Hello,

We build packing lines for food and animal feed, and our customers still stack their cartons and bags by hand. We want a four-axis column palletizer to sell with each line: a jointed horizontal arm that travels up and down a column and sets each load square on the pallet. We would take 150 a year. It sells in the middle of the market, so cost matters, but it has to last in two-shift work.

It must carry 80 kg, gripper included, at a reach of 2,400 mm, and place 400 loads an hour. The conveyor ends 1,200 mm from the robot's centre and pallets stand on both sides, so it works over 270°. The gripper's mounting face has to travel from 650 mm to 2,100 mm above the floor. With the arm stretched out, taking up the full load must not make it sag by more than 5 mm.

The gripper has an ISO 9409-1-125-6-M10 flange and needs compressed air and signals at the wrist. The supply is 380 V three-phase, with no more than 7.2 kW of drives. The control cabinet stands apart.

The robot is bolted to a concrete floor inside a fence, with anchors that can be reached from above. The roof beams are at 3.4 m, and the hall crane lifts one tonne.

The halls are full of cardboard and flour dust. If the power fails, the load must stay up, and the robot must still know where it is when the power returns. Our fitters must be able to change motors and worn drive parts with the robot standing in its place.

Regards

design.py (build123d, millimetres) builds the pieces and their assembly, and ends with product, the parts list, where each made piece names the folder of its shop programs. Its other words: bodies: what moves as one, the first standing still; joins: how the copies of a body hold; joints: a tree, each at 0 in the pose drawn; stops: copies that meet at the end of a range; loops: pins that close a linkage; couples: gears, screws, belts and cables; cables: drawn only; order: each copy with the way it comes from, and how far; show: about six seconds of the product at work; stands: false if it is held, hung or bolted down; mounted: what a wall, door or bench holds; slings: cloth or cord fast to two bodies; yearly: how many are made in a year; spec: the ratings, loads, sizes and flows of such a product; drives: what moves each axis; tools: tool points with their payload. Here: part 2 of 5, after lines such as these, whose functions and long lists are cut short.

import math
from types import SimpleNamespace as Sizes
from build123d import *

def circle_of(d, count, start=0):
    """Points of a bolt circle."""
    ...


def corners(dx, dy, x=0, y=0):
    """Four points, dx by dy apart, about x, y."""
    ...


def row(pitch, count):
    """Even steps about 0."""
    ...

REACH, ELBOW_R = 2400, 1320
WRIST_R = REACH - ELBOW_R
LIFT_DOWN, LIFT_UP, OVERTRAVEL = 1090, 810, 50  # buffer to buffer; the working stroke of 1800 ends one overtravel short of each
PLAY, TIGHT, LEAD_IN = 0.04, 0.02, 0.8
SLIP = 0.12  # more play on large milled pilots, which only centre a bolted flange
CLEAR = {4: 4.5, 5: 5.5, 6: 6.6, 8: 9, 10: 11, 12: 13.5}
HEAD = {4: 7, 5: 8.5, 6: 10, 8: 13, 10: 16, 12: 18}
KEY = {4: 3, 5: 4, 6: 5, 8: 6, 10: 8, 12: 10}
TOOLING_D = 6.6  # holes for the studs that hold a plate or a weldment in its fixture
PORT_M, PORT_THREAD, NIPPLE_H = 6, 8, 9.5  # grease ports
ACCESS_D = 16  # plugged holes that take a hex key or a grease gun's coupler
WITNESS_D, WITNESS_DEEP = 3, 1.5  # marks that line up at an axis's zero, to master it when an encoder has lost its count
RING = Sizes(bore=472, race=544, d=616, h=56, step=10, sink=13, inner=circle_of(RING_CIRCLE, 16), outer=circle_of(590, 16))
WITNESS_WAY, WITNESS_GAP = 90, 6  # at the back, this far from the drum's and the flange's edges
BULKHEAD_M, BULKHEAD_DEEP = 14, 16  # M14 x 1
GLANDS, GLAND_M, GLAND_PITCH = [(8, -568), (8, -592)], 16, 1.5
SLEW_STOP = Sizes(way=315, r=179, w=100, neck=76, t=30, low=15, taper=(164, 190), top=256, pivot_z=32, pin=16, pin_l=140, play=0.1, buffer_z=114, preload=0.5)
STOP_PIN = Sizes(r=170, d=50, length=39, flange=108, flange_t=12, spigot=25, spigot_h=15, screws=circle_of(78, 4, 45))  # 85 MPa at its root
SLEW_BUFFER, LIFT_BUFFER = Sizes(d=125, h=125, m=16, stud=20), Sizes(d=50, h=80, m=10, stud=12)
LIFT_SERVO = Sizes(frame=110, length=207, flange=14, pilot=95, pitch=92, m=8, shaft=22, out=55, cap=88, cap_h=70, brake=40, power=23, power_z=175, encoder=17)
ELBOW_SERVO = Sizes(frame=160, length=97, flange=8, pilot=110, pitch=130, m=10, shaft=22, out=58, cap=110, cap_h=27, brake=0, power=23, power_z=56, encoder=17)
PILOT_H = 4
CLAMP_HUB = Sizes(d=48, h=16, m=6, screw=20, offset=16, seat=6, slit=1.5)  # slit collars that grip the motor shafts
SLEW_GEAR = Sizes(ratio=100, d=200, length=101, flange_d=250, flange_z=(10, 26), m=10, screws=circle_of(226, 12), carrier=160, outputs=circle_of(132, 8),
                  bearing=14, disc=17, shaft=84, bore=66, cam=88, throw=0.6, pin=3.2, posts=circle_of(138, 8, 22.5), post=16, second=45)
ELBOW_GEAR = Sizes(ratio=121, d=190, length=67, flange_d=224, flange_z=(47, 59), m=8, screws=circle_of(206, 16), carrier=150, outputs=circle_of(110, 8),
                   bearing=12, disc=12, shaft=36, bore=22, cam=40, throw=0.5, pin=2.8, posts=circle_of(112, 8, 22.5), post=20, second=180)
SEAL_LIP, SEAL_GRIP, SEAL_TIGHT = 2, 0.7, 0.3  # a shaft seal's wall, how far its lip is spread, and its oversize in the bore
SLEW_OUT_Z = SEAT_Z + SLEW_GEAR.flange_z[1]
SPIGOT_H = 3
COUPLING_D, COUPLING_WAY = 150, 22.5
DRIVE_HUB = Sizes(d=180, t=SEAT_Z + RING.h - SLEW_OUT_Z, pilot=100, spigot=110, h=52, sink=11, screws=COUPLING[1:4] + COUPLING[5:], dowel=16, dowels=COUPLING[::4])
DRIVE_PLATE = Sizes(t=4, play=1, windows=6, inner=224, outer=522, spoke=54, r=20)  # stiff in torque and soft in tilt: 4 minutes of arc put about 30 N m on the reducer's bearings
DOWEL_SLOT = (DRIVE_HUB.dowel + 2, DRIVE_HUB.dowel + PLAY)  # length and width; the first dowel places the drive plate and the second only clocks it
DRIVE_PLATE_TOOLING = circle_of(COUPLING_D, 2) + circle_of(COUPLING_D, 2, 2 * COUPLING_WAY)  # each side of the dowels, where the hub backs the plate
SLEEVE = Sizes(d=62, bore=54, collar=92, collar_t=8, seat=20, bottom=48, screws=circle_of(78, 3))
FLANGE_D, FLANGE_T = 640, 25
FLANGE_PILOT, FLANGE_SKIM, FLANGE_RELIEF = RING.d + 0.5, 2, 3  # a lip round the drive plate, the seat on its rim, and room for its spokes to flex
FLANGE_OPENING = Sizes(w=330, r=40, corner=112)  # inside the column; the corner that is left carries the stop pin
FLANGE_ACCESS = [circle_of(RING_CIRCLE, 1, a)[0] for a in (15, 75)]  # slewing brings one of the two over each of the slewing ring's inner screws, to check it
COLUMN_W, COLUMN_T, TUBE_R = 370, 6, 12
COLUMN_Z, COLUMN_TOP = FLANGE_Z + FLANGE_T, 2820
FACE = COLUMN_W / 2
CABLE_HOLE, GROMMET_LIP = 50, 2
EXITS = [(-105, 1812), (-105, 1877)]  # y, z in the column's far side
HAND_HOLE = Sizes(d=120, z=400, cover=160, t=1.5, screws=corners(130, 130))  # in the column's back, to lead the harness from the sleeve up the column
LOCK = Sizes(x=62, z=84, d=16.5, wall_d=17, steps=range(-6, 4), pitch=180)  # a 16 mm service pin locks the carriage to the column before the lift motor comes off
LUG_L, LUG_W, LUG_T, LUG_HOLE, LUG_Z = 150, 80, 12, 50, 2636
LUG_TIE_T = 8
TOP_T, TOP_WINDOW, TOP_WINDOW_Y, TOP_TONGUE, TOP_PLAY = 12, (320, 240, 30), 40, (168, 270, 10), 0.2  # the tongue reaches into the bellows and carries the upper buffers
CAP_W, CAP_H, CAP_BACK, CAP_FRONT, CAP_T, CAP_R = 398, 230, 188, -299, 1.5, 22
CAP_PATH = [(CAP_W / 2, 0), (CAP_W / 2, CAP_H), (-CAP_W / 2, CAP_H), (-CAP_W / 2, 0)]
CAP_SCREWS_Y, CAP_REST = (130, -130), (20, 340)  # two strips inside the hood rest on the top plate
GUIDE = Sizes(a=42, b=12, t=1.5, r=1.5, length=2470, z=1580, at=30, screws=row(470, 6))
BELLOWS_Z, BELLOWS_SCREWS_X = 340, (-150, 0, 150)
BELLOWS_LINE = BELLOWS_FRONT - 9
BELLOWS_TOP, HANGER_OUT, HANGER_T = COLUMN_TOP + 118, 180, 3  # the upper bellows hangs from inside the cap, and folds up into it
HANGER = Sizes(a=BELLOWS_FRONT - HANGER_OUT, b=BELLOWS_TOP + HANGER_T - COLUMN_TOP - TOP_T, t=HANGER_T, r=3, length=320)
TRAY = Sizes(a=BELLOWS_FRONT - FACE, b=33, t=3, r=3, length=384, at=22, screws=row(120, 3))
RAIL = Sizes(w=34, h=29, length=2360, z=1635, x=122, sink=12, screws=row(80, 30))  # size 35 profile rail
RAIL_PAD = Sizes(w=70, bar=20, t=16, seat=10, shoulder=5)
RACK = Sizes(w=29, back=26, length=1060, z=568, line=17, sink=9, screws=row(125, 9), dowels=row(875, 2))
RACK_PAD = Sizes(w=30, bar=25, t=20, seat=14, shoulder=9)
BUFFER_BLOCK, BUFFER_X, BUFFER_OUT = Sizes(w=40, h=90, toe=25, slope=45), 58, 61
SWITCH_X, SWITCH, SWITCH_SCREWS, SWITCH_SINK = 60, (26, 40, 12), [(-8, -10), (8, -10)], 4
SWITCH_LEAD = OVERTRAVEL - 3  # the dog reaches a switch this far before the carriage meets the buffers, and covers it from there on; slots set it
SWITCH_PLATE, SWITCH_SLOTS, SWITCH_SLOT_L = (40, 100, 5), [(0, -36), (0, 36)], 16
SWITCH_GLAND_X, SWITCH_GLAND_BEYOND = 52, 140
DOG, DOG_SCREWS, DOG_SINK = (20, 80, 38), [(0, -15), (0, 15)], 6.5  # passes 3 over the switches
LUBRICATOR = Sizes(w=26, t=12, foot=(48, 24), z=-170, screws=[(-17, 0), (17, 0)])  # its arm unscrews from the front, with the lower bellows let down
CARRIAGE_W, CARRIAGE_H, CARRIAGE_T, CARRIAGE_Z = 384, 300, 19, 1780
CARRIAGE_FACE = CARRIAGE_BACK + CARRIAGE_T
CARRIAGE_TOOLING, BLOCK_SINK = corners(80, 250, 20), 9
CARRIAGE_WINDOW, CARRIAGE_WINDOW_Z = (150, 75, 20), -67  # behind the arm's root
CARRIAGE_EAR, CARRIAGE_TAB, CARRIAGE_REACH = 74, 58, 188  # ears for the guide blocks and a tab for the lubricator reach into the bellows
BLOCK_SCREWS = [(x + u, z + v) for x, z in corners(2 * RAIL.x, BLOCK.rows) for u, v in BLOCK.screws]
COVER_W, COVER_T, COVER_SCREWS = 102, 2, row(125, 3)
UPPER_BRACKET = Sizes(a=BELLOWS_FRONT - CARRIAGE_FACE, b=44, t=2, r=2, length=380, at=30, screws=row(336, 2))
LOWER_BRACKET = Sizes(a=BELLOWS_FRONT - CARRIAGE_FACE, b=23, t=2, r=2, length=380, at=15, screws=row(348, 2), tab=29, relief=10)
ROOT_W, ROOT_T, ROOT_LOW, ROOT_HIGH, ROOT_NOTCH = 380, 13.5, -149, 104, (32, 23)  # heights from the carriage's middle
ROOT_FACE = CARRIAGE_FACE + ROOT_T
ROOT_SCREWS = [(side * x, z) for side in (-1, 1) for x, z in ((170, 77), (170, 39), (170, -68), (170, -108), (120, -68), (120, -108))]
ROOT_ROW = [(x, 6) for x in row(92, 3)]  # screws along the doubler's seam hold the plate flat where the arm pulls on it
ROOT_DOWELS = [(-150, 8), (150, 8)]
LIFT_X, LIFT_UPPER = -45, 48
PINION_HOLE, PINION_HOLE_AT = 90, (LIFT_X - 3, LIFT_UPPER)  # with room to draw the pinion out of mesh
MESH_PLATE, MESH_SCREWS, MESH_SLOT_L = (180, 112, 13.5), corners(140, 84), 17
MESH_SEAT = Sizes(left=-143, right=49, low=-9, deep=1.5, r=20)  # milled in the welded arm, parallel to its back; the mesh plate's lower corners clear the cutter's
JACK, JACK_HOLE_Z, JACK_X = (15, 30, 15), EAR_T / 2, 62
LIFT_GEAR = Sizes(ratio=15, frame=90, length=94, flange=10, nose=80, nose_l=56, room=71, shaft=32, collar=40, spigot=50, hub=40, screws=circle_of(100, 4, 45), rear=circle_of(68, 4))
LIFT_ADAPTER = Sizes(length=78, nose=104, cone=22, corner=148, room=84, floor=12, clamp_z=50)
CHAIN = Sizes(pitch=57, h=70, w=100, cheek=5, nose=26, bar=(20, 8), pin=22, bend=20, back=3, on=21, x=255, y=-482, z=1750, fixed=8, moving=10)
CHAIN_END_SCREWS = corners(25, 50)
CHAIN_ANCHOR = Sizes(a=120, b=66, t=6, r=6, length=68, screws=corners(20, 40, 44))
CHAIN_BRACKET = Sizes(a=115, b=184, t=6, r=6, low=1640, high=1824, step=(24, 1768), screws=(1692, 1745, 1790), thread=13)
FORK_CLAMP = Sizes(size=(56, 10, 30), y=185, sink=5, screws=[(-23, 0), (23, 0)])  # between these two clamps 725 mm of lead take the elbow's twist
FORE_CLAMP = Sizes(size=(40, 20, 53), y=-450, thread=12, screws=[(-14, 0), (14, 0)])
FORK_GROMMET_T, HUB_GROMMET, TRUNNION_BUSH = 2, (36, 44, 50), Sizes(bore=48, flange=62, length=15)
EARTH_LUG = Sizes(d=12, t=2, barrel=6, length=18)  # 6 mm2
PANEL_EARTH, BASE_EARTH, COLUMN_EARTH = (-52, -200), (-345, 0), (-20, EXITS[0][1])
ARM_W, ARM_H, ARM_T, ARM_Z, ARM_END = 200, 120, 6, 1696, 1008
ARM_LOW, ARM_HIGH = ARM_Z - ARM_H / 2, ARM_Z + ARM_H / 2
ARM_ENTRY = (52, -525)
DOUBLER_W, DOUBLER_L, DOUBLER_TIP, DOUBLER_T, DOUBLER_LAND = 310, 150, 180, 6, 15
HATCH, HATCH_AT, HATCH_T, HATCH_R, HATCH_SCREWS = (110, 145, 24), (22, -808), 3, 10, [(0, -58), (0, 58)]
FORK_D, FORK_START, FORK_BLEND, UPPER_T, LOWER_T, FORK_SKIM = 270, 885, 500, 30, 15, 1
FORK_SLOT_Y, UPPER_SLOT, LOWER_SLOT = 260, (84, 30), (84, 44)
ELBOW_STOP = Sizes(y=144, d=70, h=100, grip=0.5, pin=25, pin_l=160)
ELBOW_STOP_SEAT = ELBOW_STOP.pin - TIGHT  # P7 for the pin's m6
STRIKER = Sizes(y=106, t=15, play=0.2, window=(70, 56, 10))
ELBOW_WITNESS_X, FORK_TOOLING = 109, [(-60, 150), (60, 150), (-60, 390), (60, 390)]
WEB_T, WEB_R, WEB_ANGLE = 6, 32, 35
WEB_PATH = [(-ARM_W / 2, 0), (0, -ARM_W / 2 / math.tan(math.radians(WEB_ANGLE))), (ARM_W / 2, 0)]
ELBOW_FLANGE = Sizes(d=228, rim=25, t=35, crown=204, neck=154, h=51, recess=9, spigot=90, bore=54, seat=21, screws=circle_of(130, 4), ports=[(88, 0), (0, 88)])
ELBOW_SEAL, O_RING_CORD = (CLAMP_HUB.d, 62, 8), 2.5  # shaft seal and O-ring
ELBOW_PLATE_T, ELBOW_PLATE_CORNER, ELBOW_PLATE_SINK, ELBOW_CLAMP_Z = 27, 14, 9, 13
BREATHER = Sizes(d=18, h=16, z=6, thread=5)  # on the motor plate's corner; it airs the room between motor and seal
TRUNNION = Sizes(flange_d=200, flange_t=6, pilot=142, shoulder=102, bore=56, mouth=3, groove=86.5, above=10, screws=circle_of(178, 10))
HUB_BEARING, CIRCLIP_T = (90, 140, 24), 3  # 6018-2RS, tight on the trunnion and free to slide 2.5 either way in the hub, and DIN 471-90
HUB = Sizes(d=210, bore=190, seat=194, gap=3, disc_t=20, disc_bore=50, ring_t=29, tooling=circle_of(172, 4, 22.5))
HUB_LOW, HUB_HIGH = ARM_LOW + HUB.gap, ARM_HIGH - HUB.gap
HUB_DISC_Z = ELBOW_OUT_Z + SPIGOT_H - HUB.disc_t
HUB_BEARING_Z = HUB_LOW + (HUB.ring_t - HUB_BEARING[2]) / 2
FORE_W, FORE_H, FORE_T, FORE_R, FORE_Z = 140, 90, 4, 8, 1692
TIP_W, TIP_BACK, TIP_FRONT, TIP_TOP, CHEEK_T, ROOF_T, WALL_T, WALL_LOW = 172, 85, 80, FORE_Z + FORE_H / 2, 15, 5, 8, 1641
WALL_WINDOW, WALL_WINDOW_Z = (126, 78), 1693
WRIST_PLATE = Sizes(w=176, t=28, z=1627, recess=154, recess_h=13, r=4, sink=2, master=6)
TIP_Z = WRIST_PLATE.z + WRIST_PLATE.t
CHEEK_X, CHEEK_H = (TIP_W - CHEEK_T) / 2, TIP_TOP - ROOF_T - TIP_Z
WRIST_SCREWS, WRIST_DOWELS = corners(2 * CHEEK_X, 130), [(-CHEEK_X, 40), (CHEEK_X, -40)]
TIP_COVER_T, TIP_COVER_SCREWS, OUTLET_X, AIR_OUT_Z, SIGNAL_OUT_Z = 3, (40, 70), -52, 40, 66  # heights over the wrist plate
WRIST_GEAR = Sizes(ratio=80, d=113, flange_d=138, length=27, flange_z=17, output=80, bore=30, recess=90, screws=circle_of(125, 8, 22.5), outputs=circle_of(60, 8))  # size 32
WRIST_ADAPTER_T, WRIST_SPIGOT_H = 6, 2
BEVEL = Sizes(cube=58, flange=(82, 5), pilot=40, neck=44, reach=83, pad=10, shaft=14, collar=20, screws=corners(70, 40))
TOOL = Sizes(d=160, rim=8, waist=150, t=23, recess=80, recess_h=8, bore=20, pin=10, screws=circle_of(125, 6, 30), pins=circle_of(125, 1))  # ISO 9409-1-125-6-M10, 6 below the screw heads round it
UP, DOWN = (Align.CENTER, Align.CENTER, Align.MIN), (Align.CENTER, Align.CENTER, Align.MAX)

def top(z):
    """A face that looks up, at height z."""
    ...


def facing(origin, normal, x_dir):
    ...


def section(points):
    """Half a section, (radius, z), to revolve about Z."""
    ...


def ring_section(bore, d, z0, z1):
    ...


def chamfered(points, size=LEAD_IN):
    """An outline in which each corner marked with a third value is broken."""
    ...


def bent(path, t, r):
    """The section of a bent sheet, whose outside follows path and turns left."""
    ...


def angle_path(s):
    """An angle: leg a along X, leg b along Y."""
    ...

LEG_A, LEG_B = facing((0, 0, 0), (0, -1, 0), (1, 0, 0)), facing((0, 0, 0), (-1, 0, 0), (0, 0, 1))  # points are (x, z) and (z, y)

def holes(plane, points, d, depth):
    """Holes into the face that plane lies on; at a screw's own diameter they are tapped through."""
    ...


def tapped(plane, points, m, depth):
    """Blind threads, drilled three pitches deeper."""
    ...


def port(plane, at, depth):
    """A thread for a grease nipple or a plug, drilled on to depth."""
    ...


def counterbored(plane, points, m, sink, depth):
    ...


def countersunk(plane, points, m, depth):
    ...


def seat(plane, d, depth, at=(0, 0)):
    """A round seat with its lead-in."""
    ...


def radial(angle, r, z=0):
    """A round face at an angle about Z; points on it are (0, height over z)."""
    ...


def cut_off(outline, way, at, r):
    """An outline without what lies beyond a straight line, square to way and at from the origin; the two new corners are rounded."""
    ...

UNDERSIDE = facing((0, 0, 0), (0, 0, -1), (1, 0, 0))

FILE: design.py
DRIVE_HUB_SECTION = chamfered([(SLEEVE.d / 2, -SPIGOT_H, 1), ((DRIVE_HUB.pilot - PLAY) / 2, -SPIGOT_H, 1), ((DRIVE_HUB.pilot - PLAY) / 2, 0), (DRIVE_HUB.d / 2, 0), (DRIVE_HUB.d / 2, DRIVE_HUB.t, 1),
                               (DRIVE_HUB.spigot / 2, DRIVE_HUB.t), (DRIVE_HUB.spigot / 2, DRIVE_HUB.h, 3), (SLEEVE.d / 2, DRIVE_HUB.h, 1)])


def make_drive_hub():
    """Bolted to the reducer's output; its shoulder lies level with the top of the slewing ring."""
    with BuildPart() as hub:
        revolve(section(DRIVE_HUB_SECTION), Axis.Z)
        counterbored(top(DRIVE_HUB.t), SLEW_GEAR.outputs, 10, DRIVE_HUB.sink, DRIVE_HUB.t)
        holes(top(DRIVE_HUB.t), DRIVE_HUB.screws, 12, DRIVE_HUB.t)
        holes(top(DRIVE_HUB.t), DRIVE_HUB.dowels, DRIVE_HUB.dowel, DRIVE_HUB.t)
        tapped(top(DRIVE_HUB.h), SLEEVE.screws, 5, 11)
    return hub.part


def drive_plate_windows():
    """The stop pin hangs through one of them."""
    s = DRIVE_PLATE
    with BuildSketch() as windows:
        Circle(s.outer / 2)
        Circle(s.inner / 2, mode=Mode.SUBTRACT)
        with PolarLocations(0, s.windows, SLEW_STOP.way + 180 / s.windows):
            Rectangle(s.outer, s.spoke, align=(Align.MIN, Align.CENTER), mode=Mode.SUBTRACT)
        fillet(vertices(), s.r)
    return windows.sketch


def dowel_slot():
    """Lies along the line of the two dowels, so that any plate goes on any hub."""
    with BuildSketch() as slot, Locations(DRIVE_HUB.dowels[1]):
        SlotOverall(*DOWEL_SLOT, rotation=COUPLING_WAY)
    return slot.sketch


def make_drive_plate():
    """A flex plate, so that the slewing ring alone carries the column. It is screwed and dowelled to the hub in the open; the column's flange then clamps its rim on the ring."""
    s, windows = DRIVE_PLATE, drive_plate_windows()
    with BuildPart() as plate:
        with BuildSketch():
            Circle(RING.d / 2)
            add(windows, mode=Mode.SUBTRACT)
        extrude(amount=s.t)
        holes(top(s.t), [(0, 0)], DRIVE_HUB.spigot + s.play, s.t)
        holes(top(s.t), RING.outer + DRIVE_HUB.screws, CLEAR[12], s.t)
        holes(top(s.t), DRIVE_HUB.dowels[:1], DRIVE_HUB.dowel, s.t)
        extrude(dowel_slot(), s.t, mode=Mode.SUBTRACT)
        holes(top(s.t), DRIVE_PLATE_TOOLING, TOOLING_D, s.t)
    return plate.part


SLEEVE_L = SLEW_OUT_Z + DRIVE_HUB.h - SLEEVE.bottom
CABLE_SLEEVE = chamfered([(SLEEVE.bore / 2, 0, 2), (SLEEVE.d / 2 - 0.5, 0, 1), (SLEEVE.d / 2 - 0.5, SLEEVE_L - SLEEVE.seat - 2), (SLEEVE.d / 2 - SLIP, SLEEVE_L - SLEEVE.seat), (SLEEVE.d / 2 - SLIP, SLEEVE_L),
                          (SLEEVE.collar / 2, SLEEVE_L), (SLEEVE.collar / 2, SLEEVE_L + SLEEVE.collar_t, 1), (SLEEVE.bore / 2, SLEEVE_L + SLEEVE.collar_t, 3)])


def make_cable_sleeve():
    """Keeps the harness off the fast input shaft."""
    with BuildPart() as sleeve:
        revolve(section(CABLE_SLEEVE), Axis.Z)
        holes(top(SLEEVE_L + SLEEVE.collar_t), SLEEVE.screws, CLEAR[5], SLEEVE.collar_t)
    return sleeve.part


# ================================================================ column
STOP_PIN_AT = circle_of(2 * STOP_PIN.r, 1, SLEW_STOP.way - 180)[0]
STOP_PIN_THREADS = [(STOP_PIN_AT[0] + x, STOP_PIN_AT[1] + y) for x, y in STOP_PIN.screws]
FLANGE_WITNESS = radial(WITNESS_WAY, FLANGE_D / 2, WITNESS_GAP)
FLANGE_SECTION = chamfered([(0, FLANGE_RELIEF), (RING.race / 2, FLANGE_RELIEF), (RING.race / 2, FLANGE_SKIM), (FLANGE_PILOT / 2, FLANGE_SKIM), (FLANGE_PILOT / 2, 0, 1), (FLANGE_D / 2, 0), (FLANGE_D / 2, FLANGE_T), (0, FLANGE_T)])


def make_column_flange():
    """Bears only on its machined seat, over the slewing ring's outer race."""
    s = FLANGE_OPENING
    opening = cut_off(RectangleRounded(s.w, s.w, s.r), SLEW_STOP.way - 180, s.corner, s.r)
    with BuildPart() as flange:
        revolve(section(FLANGE_SECTION), Axis.Z)
        extrude(opening, FLANGE_T, dir=(0, 0, 1), mode=Mode.SUBTRACT)
        for points, d in ((RING.outer, CLEAR[12]), (FLANGE_ACCESS, ACCESS_D), ([STOP_PIN_AT], STOP_PIN.spigot), (STOP_PIN_THREADS, 10)):
            holes(top(FLANGE_T), points, d, FLANGE_T)
        holes(FLANGE_WITNESS, [(0, 0)], WITNESS_D, WITNESS_DEEP)
    return flange.part


STOP_PIN_SECTION = chamfered([(0, -STOP_PIN.length), (STOP_PIN.d / 2, -STOP_PIN.length, 2), (STOP_PIN.d / 2, -STOP_PIN.flange_t, 2), (STOP_PIN.flange / 2, -STOP_PIN.flange_t, 1), (STOP_PIN.flange / 2, 0),
                              ((STOP_PIN.spigot - PLAY) / 2, 0), ((STOP_PIN.spigot - PLAY) / 2, STOP_PIN.spigot_h, 1), (0, STOP_PIN.spigot_h)])
STOP_PIN_FACE = UNDERSIDE.offset(STOP_PIN.flange_t)


def make_stop_pin():
    """Hangs under the column flange: its spigot takes the shear, and four screws the moment."""
    with BuildPart() as pin:
        revolve(section(STOP_PIN_SECTION), Axis.Z)
        countersunk(STOP_PIN_FACE, STOP_PIN.screws, 10, STOP_PIN.flange_t)
    return pin.part


def chain_pins():
    """y, z of each pin, from the fixed end to the moving end, and the heading of the link that follows it."""
    turns = [-90] * CHAIN.fixed + [-90 - CHAIN.bend * (k + 0.5) for k in range(180 // CHAIN.bend)] + [-270] * CHAIN.moving
    pins = [(CHAIN.y, CHAIN.z, -270)]
    for a in reversed(turns):
        dy, dz = circle_of(2 * CHAIN.pitch, 1, a)[0]
        pins.insert(0, (pins[0][0] - dy, pins[0][1] - dz, a))
    return pins


CHAIN_PINS = chain_pins()
ANCHOR_Y, ANCHOR_Z = CHAIN_PINS[0][0] + CHAIN.h / 2, CHAIN_PINS[0][1] + CHAIN.pitch
SWITCH_Z = [CARRIAGE_Z + side * (travel + DOG[1] / 2 - SWITCH_LEAD) for side, travel in ((-1, LIFT_DOWN), (1, LIFT_UP))]
SWITCH_GLANDS = [(SWITCH_GLAND_X, z + side * SWITCH_GLAND_BEYOND) for side, z in zip((-1, 1), SWITCH_Z)]
COLUMN_FRONT = facing((0, -FACE, -COLUMN_Z), (0, -1, 0), (1, 0, 0))  # points are (x, height over the floor)
COLUMN_RIGHT = facing((FACE, 0, -COLUMN_Z), (1, 0, 0), (0, 1, 0))  # (y, height)
COLUMN_LEFT = facing((-FACE, 0, -COLUMN_Z), (-1, 0, 0), (0, -1, 0))  # (-y, height)
COLUMN_BACK = facing((0, FACE, HAND_HOLE.z - COLUMN_Z), (0, 1, 0), (-1, 0, 0))  # about the hand hole
GUIDE_Y = GUIDE.at - FACE - GUIDE.t
COLUMN_HOLES = [  # face, points, diameter, tapped
    (COLUMN_RIGHT, EXITS, CABLE_HOLE, False),
    (COLUMN_RIGHT, [(GUIDE_Y, GUIDE.z + z) for z in GUIDE.screws], 4, True),
    (COLUMN_LEFT, [(-GUIDE_Y, GUIDE.z + z) for z in GUIDE.screws], 4, True),
    (COLUMN_RIGHT, [(ANCHOR_Y + y, ANCHOR_Z + z) for y, z in CHAIN_ANCHOR.screws], 6, True),
    (COLUMN_FRONT, [(x, BELLOWS_Z - TRAY.at) for x in TRAY.screws], 6, True),
    (COLUMN_FRONT, [(SWITCH_X + x, z + v) for z in SWITCH_Z for x, v in SWITCH_SLOTS], 5, True),
    (COLUMN_FRONT, [(side * RAIL.x, RAIL.z + z) for side in (-1, 1) for z in RAIL.screws], 8, True),  # tapped in one with the rail pads
    (COLUMN_RIGHT, [COLUMN_EARTH], 6, True),
    (COLUMN_FRONT, [(LOCK.x, CARRIAGE_Z + LOCK.z + k * LOCK.pitch) for k in LOCK.steps], LOCK.wall_d, False),
    (COLUMN_BACK, HAND_HOLE.screws, 5, True),
]


def make_column():
    with BuildPart() as column:
        with BuildSketch():
            RectangleRounded(COLUMN_W, COLUMN_W, TUBE_R)
            RectangleRounded(COLUMN_W - 2 * COLUMN_T, COLUMN_W - 2 * COLUMN_T, TUBE_R - COLUMN_T, mode=Mode.SUBTRACT)
        extrude(amount=COLUMN_TOP - COLUMN_Z)
        for wall, points, d, _ in COLUMN_HOLES:
            holes(wall, points, d, COLUMN_T)
        holes(COLUMN_FRONT, SWITCH_GLANDS, GLAND_M, COLUMN_T)
        holes(COLUMN_BACK, [(0, 0)], HAND_HOLE.d, COLUMN_T)
    return column.part


def make_hand_cover():
    s = HAND_HOLE
    with BuildPart() as cover:
        with BuildSketch():
            RectangleRounded(s.cover, s.cover, 10)
        extrude(amount=s.t)
        holes(top(s.t), s.screws, CLEAR[5], s.t)
    return cover.part


def pad_section(pad, edge):
    """A flat bar with a milled seat; the shoulder stands at y = edge."""
    far = edge + pad.shoulder
    with BuildSketch(Plane.YZ) as bar:
        Polygon((far - pad.w, 0), (far, 0), (far, pad.t), (edge, pad.t), (edge, pad.seat), (far - pad.w, pad.seat), align=None)
    return bar.sketch


def make_rail_pad():
    with BuildPart() as pad:
        extrude(pad_section(RAIL_PAD, RAIL.w / 2), RAIL.length / 2, both=True)
        holes(top(RAIL_PAD.seat), [(x, 0) for x in RAIL.screws], 8, RAIL_PAD.seat)
    return pad.part


RACK_PAD_SCREWS = [(x + u, 0) for x in row(RACK.length, 2) for u in RACK.screws]
RACK_PAD_DOWELS = [(x + u, 0) for x in row(RACK.length, 2) for u in RACK.dowels]


def make_rack_pad():
    with BuildPart() as pad:
        extrude(pad_section(RACK_PAD, RACK.back - RACK.line), RACK.length, both=True)
        holes(top(RACK_PAD.seat), RACK_PAD_SCREWS + RACK_PAD_DOWELS, 8, RACK_PAD.seat)
    return pad.part


BUFFER_FACE = facing((0, 0, BUFFER_OUT), (0, 1, 0), (1, 0, 0))
BUFFER_FOOT = BUFFER_BLOCK.toe + BUFFER_BLOCK.h * math.tan(math.radians(BUFFER_BLOCK.slope))


def make_buffer_block():
    """A gusset, whose long foot spreads the blow over the column's wall."""
    s = BUFFER_BLOCK
    with BuildPart() as block:
        with BuildSketch(Plane.YZ):
            Polygon((0, 0), (0, s.h), (-s.toe, s.h), (-BUFFER_FOOT, 0), align=None)
        extrude(amount=s.w / 2, both=True)
        tapped(BUFFER_FACE, [(0, 0)], LIFT_BUFFER.m, LIFT_BUFFER.stud + 3)
    return block.part


LUG_TIE_L = COLUMN_W - 2 * COLUMN_T - 0.2


def make_lug_tie():
    """Joins the two lugs across the inside of the column, so that their moments don't bend its walls."""
    with BuildPart() as tie:
        Box(LUG_TIE_L, LUG_TIE_T, LUG_W)
    return tie.part


def make_lifting_lug():
    eye = LUG_L - LUG_W / 2
    with BuildPart() as lug:
        with BuildSketch():
            Rectangle(eye, LUG_W, align=(Align.MIN, Align.CENTER))
            with Locations((eye, 0)):
                Circle(LUG_W / 2)
        extrude(amount=LUG_T)
        holes(top(LUG_T), [(eye - 4, 0)], LUG_HOLE, LUG_T)
    return lug.part


TOP_HALF = CAP_W / 2 - CAP_T - TOP_PLAY
TOP_EDGES = [facing((side * TOP_HALF, y, TOP_T / 2), (side, 0, 0), (0, 1, 0)) for side in (1, -1) for y in CAP_SCREWS_Y]
TOP_BUFFERS = [(x, -FACE - BUFFER_OUT) for x in (-BUFFER_X, BUFFER_X)]


def make_top_plate():
    with BuildPart() as plate:
        with BuildSketch():
            RectangleRounded(2 * TOP_HALF, 2 * (CAP_BACK - CAP_T) - 1, 3)
            RectangleRounded(*TOP_TONGUE, align=(Align.CENTER, Align.MAX))
            with Locations((0, TOP_WINDOW_Y)):
                RectangleRounded(*TOP_WINDOW, mode=Mode.SUBTRACT)
        extrude(amount=TOP_T)
        holes(top(TOP_T), TOP_BUFFERS, LIFT_BUFFER.m, TOP_T)
        for rim in TOP_EDGES:
            tapped(rim, [(0, 0)], 5, 10)
    return plate.part


def make_bellows_hanger():
    """Welded on the top plate; the upper bellows' end frame is screwed under it."""
    s = HANGER
    with BuildPart() as hanger:
        extrude(bent(angle_path(s), s.t, s.r), s.length / 2, both=True)
        holes(LEG_A, [(BELLOWS_LINE - HANGER_OUT, z) for z in BELLOWS_SCREWS_X], CLEAR[4], s.t)
    return hanger.part


def make_cap_hood():
    """Z runs from the cap's back to its front."""
    with BuildPart() as hood:
        extrude(bent(CAP_PATH, CAP_T, CAP_R), CAP_BACK - CAP_FRONT, dir=(0, 0, 1))
        holes(facing((-CAP_W / 2, 0, 0), (-1, 0, 0), (0, 0, 1)), [(CAP_BACK - y, TOP_T / 2) for y in CAP_SCREWS_Y], CLEAR[5], CAP_W)
    return hood.part


def make_cap_end():
    with BuildPart() as end:
        with BuildSketch():
            Rectangle(CAP_W - 2 * CAP_T, CAP_H - CAP_T, align=(Align.CENTER, Align.MIN))
            fillet(vertices().group_by(Axis.Y)[-1], CAP_R)
        extrude(amount=CAP_T)
    return end.part


def make_cap_rest():
    with BuildPart() as rest:
        Box(*CAP_REST, CAP_T, align=UP)
    return rest.part


def make_bellows_guide():
    """Closes the column's round corner; the legs of the bellows slide on it."""
    s = GUIDE
    with BuildPart() as guide:
        extrude(bent(angle_path(s), s.t, s.r), s.length / 2, both=True)
        holes(LEG_A, [(s.at, z) for z in s.screws], CLEAR[4], s.t)
    return guide.part


def make_bellows_tray():
    s = TRAY
    with BuildPart() as tray:
        extrude(bent(angle_path(s), s.t, s.r), s.length / 2, both=True)
        holes(LEG_A, [(BELLOWS_LINE - FACE, z) for z in BELLOWS_SCREWS_X], CLEAR[4], s.t)
        holes(LEG_B, [(z, s.at) for z in s.screws], CLEAR[6], s.t)
    return tray.part


def make_switch_plate():
    with BuildPart() as plate:
        with BuildSketch():
            RectangleRounded(*SWITCH_PLATE[:2], 4)
            with Locations(*SWITCH_SLOTS):
                SlotOverall(SWITCH_SLOT_L, CLEAR[5], rotation=90, mode=Mode.SUBTRACT)
        extrude(amount=SWITCH_PLATE[2])
        holes(top(SWITCH_PLATE[2]), SWITCH_SCREWS, 4, SWITCH_PLATE[2])
    return plate.part


ANCHOR_THREADS = [(CHAIN.x - FACE + x, z) for z, x in CHAIN_END_SCREWS]


def make_chain_anchor():
    s = CHAIN_ANCHOR
    with BuildPart() as anchor:
        extrude(bent(angle_path(s), s.t, s.r), s.length / 2, both=True)
        holes(LEG_A, ANCHOR_THREADS, 6, s.t)
        holes(LEG_B, [(z, y) for y, z in s.screws], CLEAR[6], s.t)
    return anchor.part

# ================================================================ carriage
LUBRICATOR_SCREWS = [(x, LUBRICATOR.z + z) for x, z in LUBRICATOR.screws]
CARRIAGE_M5 = [(x, LOWER_BRACKET.at - LOWER_BRACKET.t - CARRIAGE_H / 2) for x in LOWER_BRACKET.screws]
CARRIAGE_M6 = [(x, CARRIAGE_H / 2 - UPPER_BRACKET.at) for x in UPPER_BRACKET.screws] + [(SWITCH_X + x, z) for x, z in DOG_SCREWS]
ROOT_THREADS = [(LIFT_X + x, LIFT_UPPER + z) for x, z in MESH_SCREWS]
CARRIAGE_PLAIN = [(LUBRICATOR_SCREWS, CLEAR[5]), ([(0, LUBRICATOR.z)], ACCESS_D), ([(LOCK.x, LOCK.z)], LOCK.d), (ROOT_THREADS, CLEAR[10])]  # the last clear the tips of the mesh screws
CARRIAGE_EDGES = [facing((side * CARRIAGE_W / 2, 0, CARRIAGE_T / 2), (side, 0, 0), (0, 1, 0)) for side in (1, -1)]


def make_carriage_plate():
    """Y is up; the blocks sit on z = 0."""
    face = top(CARRIAGE_T)
    with BuildPart() as plate:
        with BuildSketch():
            Rectangle(CARRIAGE_W, CARRIAGE_H)
            with Locations((-RAIL.x, 0), (RAIL.x, 0)):
                RectangleRounded(CARRIAGE_EAR, 2 * CARRIAGE_REACH, 6)
            RectangleRounded(CARRIAGE_TAB, CARRIAGE_REACH, 6, align=(Align.CENTER, Align.MAX))
            with Locations((0, CARRIAGE_WINDOW_Z)):
                RectangleRounded(*CARRIAGE_WINDOW, mode=Mode.SUBTRACT)
        extrude(amount=CARRIAGE_T)
        holes(face, [PINION_HOLE_AT], PINION_HOLE, CARRIAGE_T)
        counterbored(face, BLOCK_SCREWS, 8, BLOCK_SINK, CARRIAGE_T)
        for points, d in ((ROOT_SCREWS + ROOT_ROW, 12), (ROOT_DOWELS, 10), (CARRIAGE_M6, 6), (CARRIAGE_M5, 5), (CARRIAGE_TOOLING, TOOLING_D), *CARRIAGE_PLAIN):
            holes(face, points, d, CARRIAGE_T)
        for rim in CARRIAGE_EDGES:
            tapped(rim, [(z, 0) for z in COVER_SCREWS], 5, 10)
    return plate.part


def make_side_cover():
    """X runs back from the line of its screws."""
    with BuildPart() as cover:
        with BuildSketch(), Locations(((COVER_W - CARRIAGE_T) / 2, 0)):
            RectangleRounded(COVER_W, CARRIAGE_H, 2)
        extrude(amount=COVER_T)
        holes(top(COVER_T), [(0, z) for z in COVER_SCREWS], CLEAR[5], COVER_T)
    return cover.part


def make_upper_bracket():
    s = UPPER_BRACKET
    with BuildPart() as bracket:
        extrude(bent(angle_path(s), s.t, s.r), s.length / 2, both=True)
        holes(LEG_A, [(BELLOWS_LINE - CARRIAGE_FACE, z) for z in BELLOWS_SCREWS_X], CLEAR[4], s.t)
        holes(LEG_B, [(z, s.at) for z in s.screws], CLEAR[6], s.t)
    return bracket.part


def make_lower_bracket():
    """Passes under the arm's root, with a tab at each end."""
    s = LOWER_BRACKET
    with BuildPart() as bracket:
        extrude(bent(angle_path(s), s.t, s.r), s.length / 2, both=True)
        Box(2 * s.relief, 2 * s.b, s.length - 2 * s.tab, mode=Mode.SUBTRACT)
        holes(LEG_A, [(BELLOWS_LINE - CARRIAGE_FACE, z) for z in BELLOWS_SCREWS_X[::2]], CLEAR[4], s.t)
        holes(LEG_B, [(z, s.at) for z in s.screws], CLEAR[5], s.t)
    return bracket.part


def make_switch_dog():
    with BuildPart() as dog:
        Box(*DOG, align=UP)
        counterbored(top(DOG[2]), DOG_SCREWS, 6, DOG_SINK, DOG[2])
    return dog.part


ROOT_EDGE = facing((ROOT_W / 2, -CARRIAGE_Z, ROOT_T / 2), (1, 0, 0), (0, 1, 0))
ROOT_COUNTERSINKS = [(ROOT_SCREWS + ROOT_ROW[2:], ROOT_T), (ROOT_ROW[:2], ROOT_T - MESH_SEAT.deep)]  # places, and the plate's thickness there: two heads lie flush under the mesh plate


def make_root_plate():
    face = top(ROOT_T)
    with BuildPart() as plate:
        with BuildSketch():
            with Locations((0, (ROOT_LOW + ROOT_HIGH) / 2)):
                Rectangle(ROOT_W, ROOT_HIGH - ROOT_LOW)
            with Locations((-ROOT_W / 2, ROOT_LOW), (ROOT_W / 2, ROOT_LOW)):
                RectangleRounded(2 * ROOT_NOTCH[0], 2 * ROOT_NOTCH[1], 3, mode=Mode.SUBTRACT)
        extrude(amount=ROOT_T)
        with BuildSketch(face), Locations((MESH_SEAT.left, MESH_SEAT.low)):
            RectangleRounded(MESH_SEAT.right - MESH_SEAT.left, CARRIAGE_H, MESH_SEAT.r, align=Align.MIN)
        extrude(amount=-MESH_SEAT.deep, mode=Mode.SUBTRACT)
        holes(face, [PINION_HOLE_AT], PINION_HOLE, ROOT_T)
        for points, t in ROOT_COUNTERSINKS:
            countersunk(top(t), points, 12, t)
        for points, d in ((ROOT_DOWELS, 10), (ROOT_THREADS, 10), ([(LOCK.x, LOCK.z)], LOCK.d)):
            holes(face, points, d, ROOT_T)
        tapped(ROOT_EDGE, [(z, 0) for z in CHAIN_BRACKET.screws], 5, CHAIN_BRACKET.thread)
    return plate.part


MESH_EDGE = facing((MESH_PLATE[0] / 2, 0, MESH_SEAT.deep + JACK_HOLE_Z), (1, 0, 0), (0, 1, 0))


def make_mesh_plate():
    """Faced on both sides, it carries the lift gearbox; a screw draws it toward the rack, and four clamp it."""
    w, h, t = MESH_PLATE
    with BuildPart() as plate:
        with BuildSketch():
            Rectangle(w, h)
            fillet(vertices().group_by(Axis.Y)[-1], 5)
            fillet(vertices().group_by(Axis.Y)[0], MESH_SEAT.r)
            with Locations(*MESH_SCREWS):
                SlotOverall(MESH_SLOT_L, CLEAR[10], mode=Mode.SUBTRACT)
        extrude(amount=t)
        seat(top(t), LIFT_GEAR.nose, t)
        holes(top(t), LIFT_GEAR.screws, 6, t)
        tapped(MESH_EDGE, [(0, 0)], 6, 18)
    return plate.part


JACK_FACE = facing((JACK[0] / 2, 0, JACK_HOLE_Z), (1, 0, 0), (0, 1, 0))


def make_jack_block():
    with BuildPart() as block:
        Box(*JACK, align=UP)
        holes(JACK_FACE, [(0, 0)], CLEAR[6], JACK[0])
    return block.part


LIFT_ADAPTER_SECTION = chamfered([(LIFT_GEAR.spigot / 2, 0, 1), (LIFT_ADAPTER.nose / 2, 0), (LIFT_ADAPTER.corner / 2, LIFT_ADAPTER.cone), (LIFT_ADAPTER.corner / 2, LIFT_ADAPTER.length), (LIFT_SERVO.pilot / 2, LIFT_ADAPTER.length, 1),
                                  (LIFT_SERVO.pilot / 2, LIFT_ADAPTER.length - PILOT_H - 1), (LIFT_ADAPTER.room / 2, LIFT_ADAPTER.length - PILOT_H - 1), (LIFT_ADAPTER.room / 2, LIFT_ADAPTER.floor), (LIFT_GEAR.spigot / 2, LIFT_ADAPTER.floor)])

LIFT_ACCESS = facing((-LIFT_SERVO.frame / 2, -CLAMP_HUB.offset, LIFT_ADAPTER.clamp_z), (-1, 0, 0), (0, 1, 0))


def make_lift_adapter():
    """The bell between gearbox and motor: turned, then milled square. The clamping hub is tightened through its side."""
    s = LIFT_SERVO
    with BuildPart() as bell:
        revolve(section(LIFT_ADAPTER_SECTION), Axis.Z)
        Box(s.frame, s.frame, LIFT_ADAPTER.length, align=UP, mode=Mode.INTERSECT)
        holes(top(LIFT_ADAPTER.floor), LIFT_GEAR.rear, CLEAR[6], LIFT_ADAPTER.floor)
        tapped(top(LIFT_ADAPTER.length), corners(s.pitch, s.pitch), s.m, 18)
        holes(LIFT_ACCESS, [(0, 0)], ACCESS_D, s.frame / 4)
    return bell.part


CHAIN_END_AT = CHAIN.pitch - 10
BRACKET_Y = CHAIN.y + CHAIN.h / 2
BRACKET_THREADS = [(CHAIN.x - ROOT_W / 2 + x, CHAIN.z + CHAIN_END_AT + z - CHAIN_BRACKET.low) for z, x in CHAIN_END_SCREWS]
BRACKET_HOLES = [(z - CHAIN_BRACKET.low, -CARRIAGE_FACE - ROOT_T / 2 - BRACKET_Y) for z in CHAIN_BRACKET.screws]


def make_chain_bracket():
    s = CHAIN_BRACKET
    with BuildPart() as bracket:
        extrude(bent(angle_path(s), s.t, s.r), s.high - s.low, dir=(0, 0, 1))
        Box(s.a, s.step[0], s.step[1] - s.low, align=Align.MIN, mode=Mode.SUBTRACT)
        holes(LEG_A, BRACKET_THREADS, 6, s.t)
        holes(LEG_B, BRACKET_HOLES, CLEAR[5], s.t)
    return bracket.part


# ================================================================ inner arm and elbow
def tube_section(w, h, t, r, plane):
    with BuildSketch(plane) as tube:
        RectangleRounded(w, h, r)
        RectangleRounded(w - 2 * t, h - 2 * t, r - t, mode=Mode.SUBTRACT)
    return tube.sketch


ARM_TOP, ARM_BOTTOM = facing((0, ROOT_FACE, ARM_H / 2), (0, 0, 1), (1, 0, 0)), facing((HATCH_AT[0], HATCH_AT[1] + ROOT_FACE, -ARM_H / 2), (0, 0, -1), (1, 0, 0))


def make_arm_tube():
    """Runs along -Y from the root plate."""
    with BuildPart() as tube:
        extrude(tube_section(ARM_W, ARM_H, ARM_T, TUBE_R, Plane.XZ), ARM_END - ROOT_FACE)
        holes(ARM_TOP, [ARM_ENTRY], CABLE_HOLE, ARM_T)
        holes(ARM_BOTTOM, [(0, 0)], CABLE_HOLE, ARM_T)
        holes(ARM_BOTTOM, HATCH_SCREWS, 5, ARM_T)
    return tube.part


def make_doubler():
    half = [(DOUBLER_TIP / 2, -DOUBLER_L), (DOUBLER_W / 2, -DOUBLER_LAND), (DOUBLER_W / 2, 0)]
    with BuildPart() as plate:
        with BuildSketch():
            Polygon(*half, *[(-x, y) for x, y in reversed(half)], align=None)
        extrude(amount=DOUBLER_T)
    return plate.part


def fork_outline():
    """About the elbow axis; +Y points at the column."""
    with BuildSketch() as outline:
        Circle(FORK_D / 2)
        Rectangle(ARM_W, ELBOW_R - FORK_START, align=(Align.CENTER, Align.MIN))
        fillet(vertices().filter_by(lambda v: 1 < v.Y < FORK_D / 2), FORK_BLEND)
    return outline.sketch


def fork_slot(size):
    with BuildSketch() as slot, Locations((0, FORK_SLOT_Y)):
        SlotOverall(*size, rotation=90)
    return slot.sketch


def make_upper_fork():
    with BuildPart() as plate:
        extrude(fork_outline(), UPPER_T)
        extrude(fork_slot(UPPER_SLOT), UPPER_T, mode=Mode.SUBTRACT)
        holes(top(UPPER_T), [(0, 0)], ELBOW_GEAR.flange_d + 2, FORK_SKIM)
        seat(top(UPPER_T - FORK_SKIM), ELBOW_GEAR.d + SLIP, UPPER_T)
        holes(top(UPPER_T), ELBOW_GEAR.screws, ELBOW_GEAR.m, UPPER_T)
        holes(top(UPPER_T), [(0, ELBOW_STOP.y)], ELBOW_STOP_SEAT, UPPER_T)
        holes(top(UPPER_T), FORK_TOOLING, TOOLING_D, UPPER_T)
    return plate.part


FORK_CLAMP_THREADS = [(x, FORK_CLAMP.y + y) for x, y in FORK_CLAMP.screws]


def make_lower_fork():
    with BuildPart() as plate:
        extrude(fork_outline(), LOWER_T)
        extrude(fork_slot(LOWER_SLOT), LOWER_T, mode=Mode.SUBTRACT)
        holes(UNDERSIDE, [(0, 0)], TRUNNION.flange_d + 2, FORK_SKIM)
        seat(UNDERSIDE.offset(-FORK_SKIM), TRUNNION.pilot, LOWER_T)
        for points, d in ((TRUNNION.screws, 10), ([(0, ELBOW_STOP.y)], ELBOW_STOP_SEAT), (FORK_CLAMP_THREADS, 5), ([(ELBOW_WITNESS_X, 0)], WITNESS_D)):
            holes(top(LOWER_T), points, d, LOWER_T)
    return plate.part


def make_fork_web():
    with BuildPart() as web:
        extrude(bent(WEB_PATH, WEB_T, WEB_R), ARM_H, dir=(0, 0, 1))
    return web.part


def make_cable_hatch():
    """A shallow pan over the hole through which the harness is pulled; its rim lies on z = 0."""
    w, length, h = HATCH
    with BuildPart() as hatch:
        with BuildSketch():
            RectangleRounded(w, length, HATCH_R)
        extrude(amount=h)
        chamfer(edges().group_by(Axis.Z)[-1], HATCH_T)
        with BuildSketch():
            RectangleRounded(w - 2 * HATCH_T, length - 2 * HATCH_T, HATCH_R - HATCH_T)
            with Locations(*HATCH_SCREWS):
                Circle(8, mode=Mode.SUBTRACT)
        extrude(amount=h - HATCH_T, mode=Mode.SUBTRACT)
        holes(top(h), HATCH_SCREWS, CLEAR[5], h)
        holes(top(h), HATCH_SCREWS, 10, 6)
    return hatch.part


ELBOW_FLANGE_SECTION = chamfered([
    (ELBOW_GEAR.d / 2, 0, 1.5), (ELBOW_FLANGE.d / 2, 0, 1), (ELBOW_FLANGE.d / 2, ELBOW_FLANGE.rim), (ELBOW_FLANGE.crown / 2, ELBOW_FLANGE.t), (ELBOW_FLANGE.neck / 2, ELBOW_FLANGE.t), (ELBOW_FLANGE.neck / 2, ELBOW_FLANGE.h, 1),
    ((ELBOW_FLANGE.spigot - PLAY - SLIP) / 2, ELBOW_FLANGE.h), ((ELBOW_FLANGE.spigot - PLAY - SLIP) / 2, ELBOW_FLANGE.h + SPIGOT_H, 1), (ELBOW_FLANGE.bore / 2, ELBOW_FLANGE.h + SPIGOT_H, 1), (ELBOW_FLANGE.bore / 2, ELBOW_FLANGE.recess + ELBOW_SEAL[2]),
    (ELBOW_SEAL[1] / 2, ELBOW_FLANGE.recess + ELBOW_SEAL[2]), (ELBOW_SEAL[1] / 2, ELBOW_FLANGE.recess, 1), (ELBOW_GEAR.d / 2, ELBOW_FLANGE.recess)])


def make_elbow_flange():
    """Closes the reducer's grease room, with a nipple and a vent, and carries the motor plate."""
    s = ELBOW_FLANGE
    with BuildPart() as flange:
        revolve(section(ELBOW_FLANGE_SECTION), Axis.Z)
        counterbored(top(s.t), ELBOW_GEAR.screws, 8, s.t - s.seat, s.t)
        tapped(top(s.h), s.screws, 8, 16)
        for at in s.ports:
            port(top(s.t), at, s.t - s.recess)
    return flange.part


def elbow_plate_outline():
    with BuildSketch() as outline:
        Rectangle(ELBOW_SERVO.frame, ELBOW_SERVO.frame)
        chamfer(vertices(), ELBOW_PLATE_CORNER)
    return outline.sketch


ELBOW_ACCESS = facing((ELBOW_SERVO.frame / 2, CLAMP_HUB.offset, ELBOW_CLAMP_Z), (1, 0, 0), (0, 1, 0))
BREATHER_R = (ELBOW_SERVO.frame - ELBOW_PLATE_CORNER) / math.sqrt(2)
BREATHER_FACE, BREATHER_L = radial(-45, BREATHER_R, BREATHER.z), round(BREATHER_R - ELBOW_FLANGE.spigot / 2 + 1)


def make_elbow_motor_plate():
    s, face = ELBOW_SERVO, top(ELBOW_PLATE_T)
    with BuildPart() as plate:
        extrude(elbow_plate_outline(), ELBOW_PLATE_T)
        seat(face, s.pilot + SLIP, PILOT_H + 1)
        seat(UNDERSIDE, ELBOW_FLANGE.spigot, ELBOW_PLATE_T)
        counterbored(face, ELBOW_FLANGE.screws, 8, ELBOW_PLATE_SINK, ELBOW_PLATE_T)
        holes(face, corners(s.pitch, s.pitch), s.m, ELBOW_PLATE_T)
        holes(ELBOW_ACCESS, [(0, 0)], ACCESS_D, s.frame / 3)
        port(BREATHER_FACE, (0, 0), BREATHER_L)
    return plate.part


LOWER_FORK_Z = ARM_LOW - LOWER_T
TRUNNION_Z, TRUNNION_PILOT_H = LOWER_FORK_Z + FORK_SKIM, LOWER_T - FORK_SKIM - 1
TRUNNION_SEAT = HUB_BEARING_Z - TRUNNION_Z
TRUNNION_CLIP = TRUNNION_SEAT + HUB_BEARING[2]
TRUNNION_SECTION = chamfered([
    (TRUNNION.bore / 2, -TRUNNION.flange_t, TRUNNION.mouth), (TRUNNION.flange_d / 2, -TRUNNION.flange_t, 1), (TRUNNION.flange_d / 2, 0), ((TRUNNION.pilot - PLAY - SLIP) / 2, 0), ((TRUNNION.pilot - PLAY - SLIP) / 2, TRUNNION_PILOT_H, 1),
    (TRUNNION.shoulder / 2, TRUNNION_PILOT_H), (TRUNNION.shoulder / 2, TRUNNION_SEAT), ((HUB_BEARING[0] + TIGHT) / 2, TRUNNION_SEAT), ((HUB_BEARING[0] + TIGHT) / 2, TRUNNION_CLIP + TRUNNION.above, 1), (TRUNNION.bore / 2, TRUNNION_CLIP + TRUNNION.above, TRUNNION.mouth)])
CIRCLIP_GROOVE = CIRCLIP_T + 0.15


def make_trunnion():
    """Hollow: the wrist's leads and the air hose enter the hub through it."""
    with BuildPart() as trunnion:
        revolve(section(TRUNNION_SECTION), Axis.Z)
        revolve(ring_section(TRUNNION.groove, TRUNNION.shoulder, TRUNNION_CLIP, TRUNNION_CLIP + CIRCLIP_GROOVE), Axis.Z, mode=Mode.SUBTRACT)
        holes(top(0), TRUNNION.screws, CLEAR[10], TRUNNION.flange_t)
    return trunnion.part


# ================================================================ forearm and wrist
HUB_H = HUB_HIGH - HUB_LOW
HUB_SHELL = chamfered([(HUB.seat / 2, 0, 1), (HUB.d / 2, 0, 1), (HUB.d / 2, HUB_H, 1), (HUB.seat / 2, HUB_H, 1), (HUB.seat / 2, HUB_DISC_Z - HUB_LOW), (HUB.bore / 2, HUB_DISC_Z - HUB_LOW), (HUB.bore / 2, HUB.ring_t), (HUB.seat / 2, HUB.ring_t)])
HUB_WINDOW = facing((0, -HUB.d / 2, FORE_Z + 2 - HUB_LOW), (0, -1, 0), (1, 0, 0))
HUB_WITNESS = radial(0, HUB.d / 2, WITNESS_GAP)
HUB_WALL = HUB.d / 2 - math.sqrt(HUB.bore ** 2 - HUB_GROMMET[2] ** 2) / 2  # between the lips of the window's grommet


def make_hub_shell():
    with BuildPart() as shell:
        revolve(section(HUB_SHELL), Axis.Z)
        holes(HUB_WINDOW, [(0, 0)], HUB_GROMMET[1], HUB.d / 4)
        holes(HUB_WITNESS, [(0, 0)], WITNESS_D, WITNESS_DEEP)
    return shell.part


HUB_DISC = chamfered([(HUB.disc_bore / 2, 0), (HUB.seat / 2 - 0.1, 0, 1), (HUB.seat / 2 - 0.1, HUB.disc_t, 1), (ELBOW_GEAR.carrier / 2, HUB.disc_t, 1), (ELBOW_GEAR.carrier / 2, HUB.disc_t - SPIGOT_H), (HUB.disc_bore / 2, HUB.disc_t - SPIGOT_H)])


def make_hub_disc():
    with BuildPart() as disc:
        revolve(section(HUB_DISC), Axis.Z)
        holes(top(HUB.disc_t), ELBOW_GEAR.outputs, CLEAR[10], HUB.disc_t)
        holes(top(HUB.disc_t), HUB.tooling, TOOLING_D, HUB.disc_t)
    return disc.part


HUB_RING_BORE = HUB_BEARING[1] + TIGHT
HUB_RING = chamfered([(HUB_RING_BORE / 2, 0, 1), (HUB.seat / 2 - 0.1, 0, 1), (HUB.seat / 2 - 0.1, HUB.ring_t, 1), (HUB_RING_BORE / 2, HUB.ring_t)])


def make_hub_ring():
    with BuildPart() as ring:
        revolve(section(HUB_RING), Axis.Z)
        holes(top(HUB.ring_t), HUB.tooling, TOOLING_D, HUB.ring_t)
    return ring.part


FORE_END = WRIST_R - TIP_BACK - WALL_T
FORE_CLAMP_SCREWS = [(x, FORE_CLAMP.y + y) for x, y in FORE_CLAMP.screws]


def make_forearm_tube():
    """Runs along -Y from the elbow axis, coped to the hub."""
    with BuildPart() as tube:
        extrude(tube_section(FORE_W, FORE_H, FORE_T, FORE_R, Plane.XZ), FORE_END)
        Cylinder(HUB.d / 2 + 0.1, FORE_H, mode=Mode.SUBTRACT)
        holes(top(FORE_H / 2), FORE_CLAMP_SCREWS, CLEAR[5], FORE_T)
    return tube.part


def make_striker_rib():
    """Welded into the forearm's coped end before that goes on the hub, behind the places that meet the elbow's buffer."""
    s = STRIKER
    with BuildPart() as rib:
        with BuildSketch():
            RectangleRounded(FORE_W - 2 * FORE_T - s.play, FORE_H - 2 * FORE_T - s.play, FORE_R - FORE_T)
            RectangleRounded(*s.window, mode=Mode.SUBTRACT)
        extrude(amount=s.t)
    return rib.part


def make_wrist_wall():
    """Y is up from the middle of the forearm."""
    with BuildPart() as wall:
        with BuildSketch():
            with Locations((0, (TIP_TOP + WALL_LOW) / 2 - FORE_Z)):
                Rectangle(TIP_W, TIP_TOP - WALL_LOW)
            with Locations((0, WALL_WINDOW_Z - FORE_Z)):
                RectangleRounded(*WALL_WINDOW, 6, mode=Mode.SUBTRACT)
        extrude(amount=WALL_T)
    return wall.part


CHEEK_FOOT = facing((0, 0, 0), (0, -1, 0), (1, 0, 0))
CHEEK_NOSE = facing((-TIP_FRONT, 0, 0), (-1, 0, 0), (0, 1, 0))
CHEEK_SCREWS, CHEEK_DOWELS = [(y, 0) for _, y in WRIST_SCREWS[::2]], [(y, 0) for _, y in WRIST_DOWELS]


def make_wrist_cheek():
    """X runs back from the wrist axis, Y up from the wrist plate. Its foot is faced in the welded forearm, square to the elbow's axis."""
    with BuildPart() as cheek:
        with BuildSketch(), Locations((-TIP_FRONT, 0)):
            Rectangle(TIP_FRONT + TIP_BACK, CHEEK_H, align=Align.MIN)
        extrude(amount=CHEEK_T / 2, both=True)
        tapped(CHEEK_FOOT, CHEEK_SCREWS, 8, 18)
        holes(CHEEK_FOOT, CHEEK_DOWELS, 6, 14)
        tapped(CHEEK_NOSE, [(z, 0) for z in TIP_COVER_SCREWS], 5, 10)
    return cheek.part


def make_wrist_roof():
    with BuildPart() as roof:
        with BuildSketch(), Locations((0, (TIP_BACK - TIP_FRONT) / 2)):
            Rectangle(TIP_W, TIP_BACK + TIP_FRONT)
        extrude(amount=ROOF_T)
    return roof.part


TIP_COVER_HOLES = [(side * CHEEK_X, z) for side in (-1, 1) for z in TIP_COVER_SCREWS]
OUTLETS = [(OUTLET_X, AIR_OUT_Z), (OUTLET_X, SIGNAL_OUT_Z)]


def make_wrist_cover():
    with BuildPart() as cover:
        with BuildSketch():
            RectangleRounded(TIP_W, TIP_TOP - TIP_Z, 2, align=(Align.CENTER, Align.MIN))
        extrude(amount=TIP_COVER_T)
        holes(top(TIP_COVER_T), TIP_COVER_HOLES, CLEAR[5], TIP_COVER_T)
        holes(top(TIP_COVER_T), OUTLETS, BULKHEAD_M, TIP_COVER_T)
    return cover.part


def wrist_plate_outline():
    with BuildSketch() as outline, Locations((0, (TIP_BACK - TIP_FRONT - TIP_COVER_T) / 2)):
        RectangleRounded(WRIST_PLATE.w, TIP_BACK + TIP_FRONT + TIP_COVER_T, WRIST_PLATE.r)
    return outline.sketch


def make_wrist_plate():
    """The whole wrist drive is built on it and slides into the tip as a cartridge. A pin through the tool flange's dowel hole finds the wrist's zero in it."""
    s = WRIST_PLATE
    with BuildPart() as plate:
        extrude(wrist_plate_outline(), s.t)
        holes(UNDERSIDE, [(0, 0)], s.recess, s.recess_h)
        seat(top(s.t), WRIST_GEAR.d + SLIP, s.t)
        counterbored(UNDERSIDE, WRIST_SCREWS, 8, s.sink, s.t)
        for points, d in ((WRIST_GEAR.screws, 6), (WRIST_DOWELS, 6), (TOOL.pins, s.master)):
            holes(top(s.t), points, d, s.t)
    return plate.part


WRIST_ADAPTER = chamfered([(BEVEL.pilot / 2, -WRIST_SPIGOT_H), ((WRIST_GEAR.recess - PLAY) / 2, -WRIST_SPIGOT_H, 0.6), ((WRIST_GEAR.recess - PLAY) / 2, 0), (WRIST_GEAR.flange_d / 2, 0), (WRIST_GEAR.flange_d / 2, WRIST_ADAPTER_T, 0.6), (BEVEL.pilot / 2, WRIST_ADAPTER_T, 1)])


def make_wrist_adapter():
    with BuildPart() as adapter:
        revolve(section(WRIST_ADAPTER), Axis.Z)
        holes(top(WRIST_ADAPTER_T), WRIST_GEAR.screws, CLEAR[6], WRIST_ADAPTER_T)
        holes(top(WRIST_ADAPTER_T), BEVEL.screws, 5, WRIST_ADAPTER_T + WRIST_SPIGOT_H)
    return adapter.part


TOOL_FLANGE = chamfered([(TOOL.recess / 2, 0, 1), (TOOL.d / 2, 0, 1), (TOOL.d / 2, TOOL.rim, 1), (TOOL.waist / 2, TOOL.rim), (TOOL.waist / 2, TOOL.t, 1),
                         ((WRIST_GEAR.bore - PLAY) / 2, TOOL.t), ((WRIST_GEAR.bore - PLAY) / 2, TOOL.t + SPIGOT_H, 1), (TOOL.bore / 2, TOOL.t + SPIGOT_H), (TOOL.bore / 2, TOOL.recess_h), (TOOL.recess / 2, TOOL.recess_h)])
TOOL_FLOOR = facing((0, 0, TOOL.recess_h), (0, 0, -1), (1, 0, 0))


def make_tool_flange():
    """The tool's face is z = 0; the other face is bolted to the reducer on liquid gasket."""
    with BuildPart() as flange:
        revolve(section(TOOL_FLANGE), Axis.Z)
        countersunk(TOOL_FLOOR, WRIST_GEAR.outputs, 6, TOOL.t)
        holes(top(TOOL.t), TOOL.screws, 10, TOOL.t)
        holes(top(TOOL.t), TOOL.pins, TOOL.pin, TOOL.t)
    return flange.part


# ================================================================ bought: screws, pins and fittings
def hex_socket(z, across, depth):
    with BuildSketch(top(z)) as socket:
        RegularPolygon(across / 2, 6, major_radius=False)
    extrude(socket.sketch, -depth, mode=Mode.SUBTRACT)


def shank(m, length):
    return [(0, -length), (m / 2 - 0.6, -length), (m / 2, 0.6 - length)]


def make_cap_screw(m, length):
    """ISO 4762."""
    with BuildPart() as screw:
        revolve(section([*shank(m, length), (m / 2, 0), (HEAD[m] / 2, 0), (HEAD[m] / 2, 0.9 * m), (0.44 * HEAD[m], m), (0, m)]), Axis.Z)
        hex_socket(m, KEY[m], 0.55 * m)
    return screw.part


def make_button_screw(m, length):
    """ISO 7380."""
    r, h = {4: 3.8, 5: 4.75, 6: 5.25}[m], 0.55 * m
    with BuildPart() as screw:
        revolve(section([*shank(m, length), (m / 2, 0), (r, 0), (r, 0.15 * h), (0.9 * r, 0.4 * h), (0.45 * r, h), (0, h)]), Axis.Z)
        hex_socket(h, {4: 2.5, 5: 3, 6: 4}[m], 0.6 * h)
    return screw.part


def make_flat_screw(m, length):
    """ISO 10642."""
    with BuildPart() as screw:
        revolve(section([*shank(m, length), (m / 2, -0.62 * m), (1.12 * m, 0), (0, 0)]), Axis.Z)
        hex_socket(0, 2 * m / 3, 0.4 * m)
    return screw.part


def make_hex_bolt(m, length):
    """ISO 4017."""
    with BuildPart() as bolt:
        revolve(section([*shank(m, length), (m / 2, 0), (0, 0)]), Axis.Z)
        with BuildSketch():
            RegularPolygon(HEAD[m] / 2, 6, major_radius=False)
        extrude(amount={8: 5.3, 12: 7.5}[m])
    return bolt.part


def make_dowel(d, length):
    """ISO 2338."""
    with BuildPart() as pin:
        Cylinder(d / 2, length, align=UP)
        chamfer(edges().filter_by(GeomType.CIRCLE), d / 10)
    return pin.part


def make_nipple():
    """DIN 71412 A."""
    with BuildPart() as nipple:
        revolve(section([*shank(PORT_M, 5.5), (PORT_M / 2, 0), (PORT_M / 2, 3), (2.3, 4.5), (3.25, 6.5), (3.25, 7.5), (2, NIPPLE_H), (0, NIPPLE_H)]), Axis.Z)
        with BuildSketch():
            RegularPolygon(3.5, 6, major_radius=False)
        extrude(amount=3)
    return nipple.part


def make_screw_plug():
    """With its sealing ring."""
    with BuildPart() as plug:
        revolve(section([*shank(PORT_M, 6), (PORT_M / 2, 0), (5, 0), (5, 3), (4.5, 3.5), (0, 3.5)]), Axis.Z)
        hex_socket(3.5, 3, 3)
    return plug.part


def make_breather():
    s = BREATHER
    with BuildPart() as breather:
        revolve(section(chamfered([*shank(PORT_M, s.thread), (PORT_M / 2, 0), (5, 0), (5, 5), (s.d / 2, 5, 1), (s.d / 2, s.h, 4), (0, s.h)])), Axis.Z)
    return breather.part


def make_blanking_plug():
    with BuildPart() as plug:
        revolve(section(chamfered([(0, -5), ((ACCESS_D + SEAL_TIGHT) / 2, -5, 1), ((ACCESS_D + SEAL_TIGHT) / 2, 0), (ACCESS_D / 2 + 1.5, 0), (ACCESS_D / 2 + 1.5, 1.5, 1), (0, 1.5)])), Axis.Z)
    return plug.part


def make_earth_lug():
    """A ring terminal with its toothed washer, drawn as one; the lead leaves along +X."""
    s = EARTH_LUG
    with BuildPart() as lug:
        Cylinder(s.d / 2, s.t, align=UP)
        Box(s.d, s.barrel - 2, s.t, align=(Align.MIN, Align.CENTER, Align.MIN))
        with Locations(facing((s.length, 0, s.barrel / 2 + 0.2), (1, 0, 0), (0, 1, 0))):
            Cylinder(s.barrel / 2, s.length - s.d / 2 - 2, align=DOWN)
        holes(top(s.t), [(0, 0)], CLEAR[6], s.t)
    return lug.part
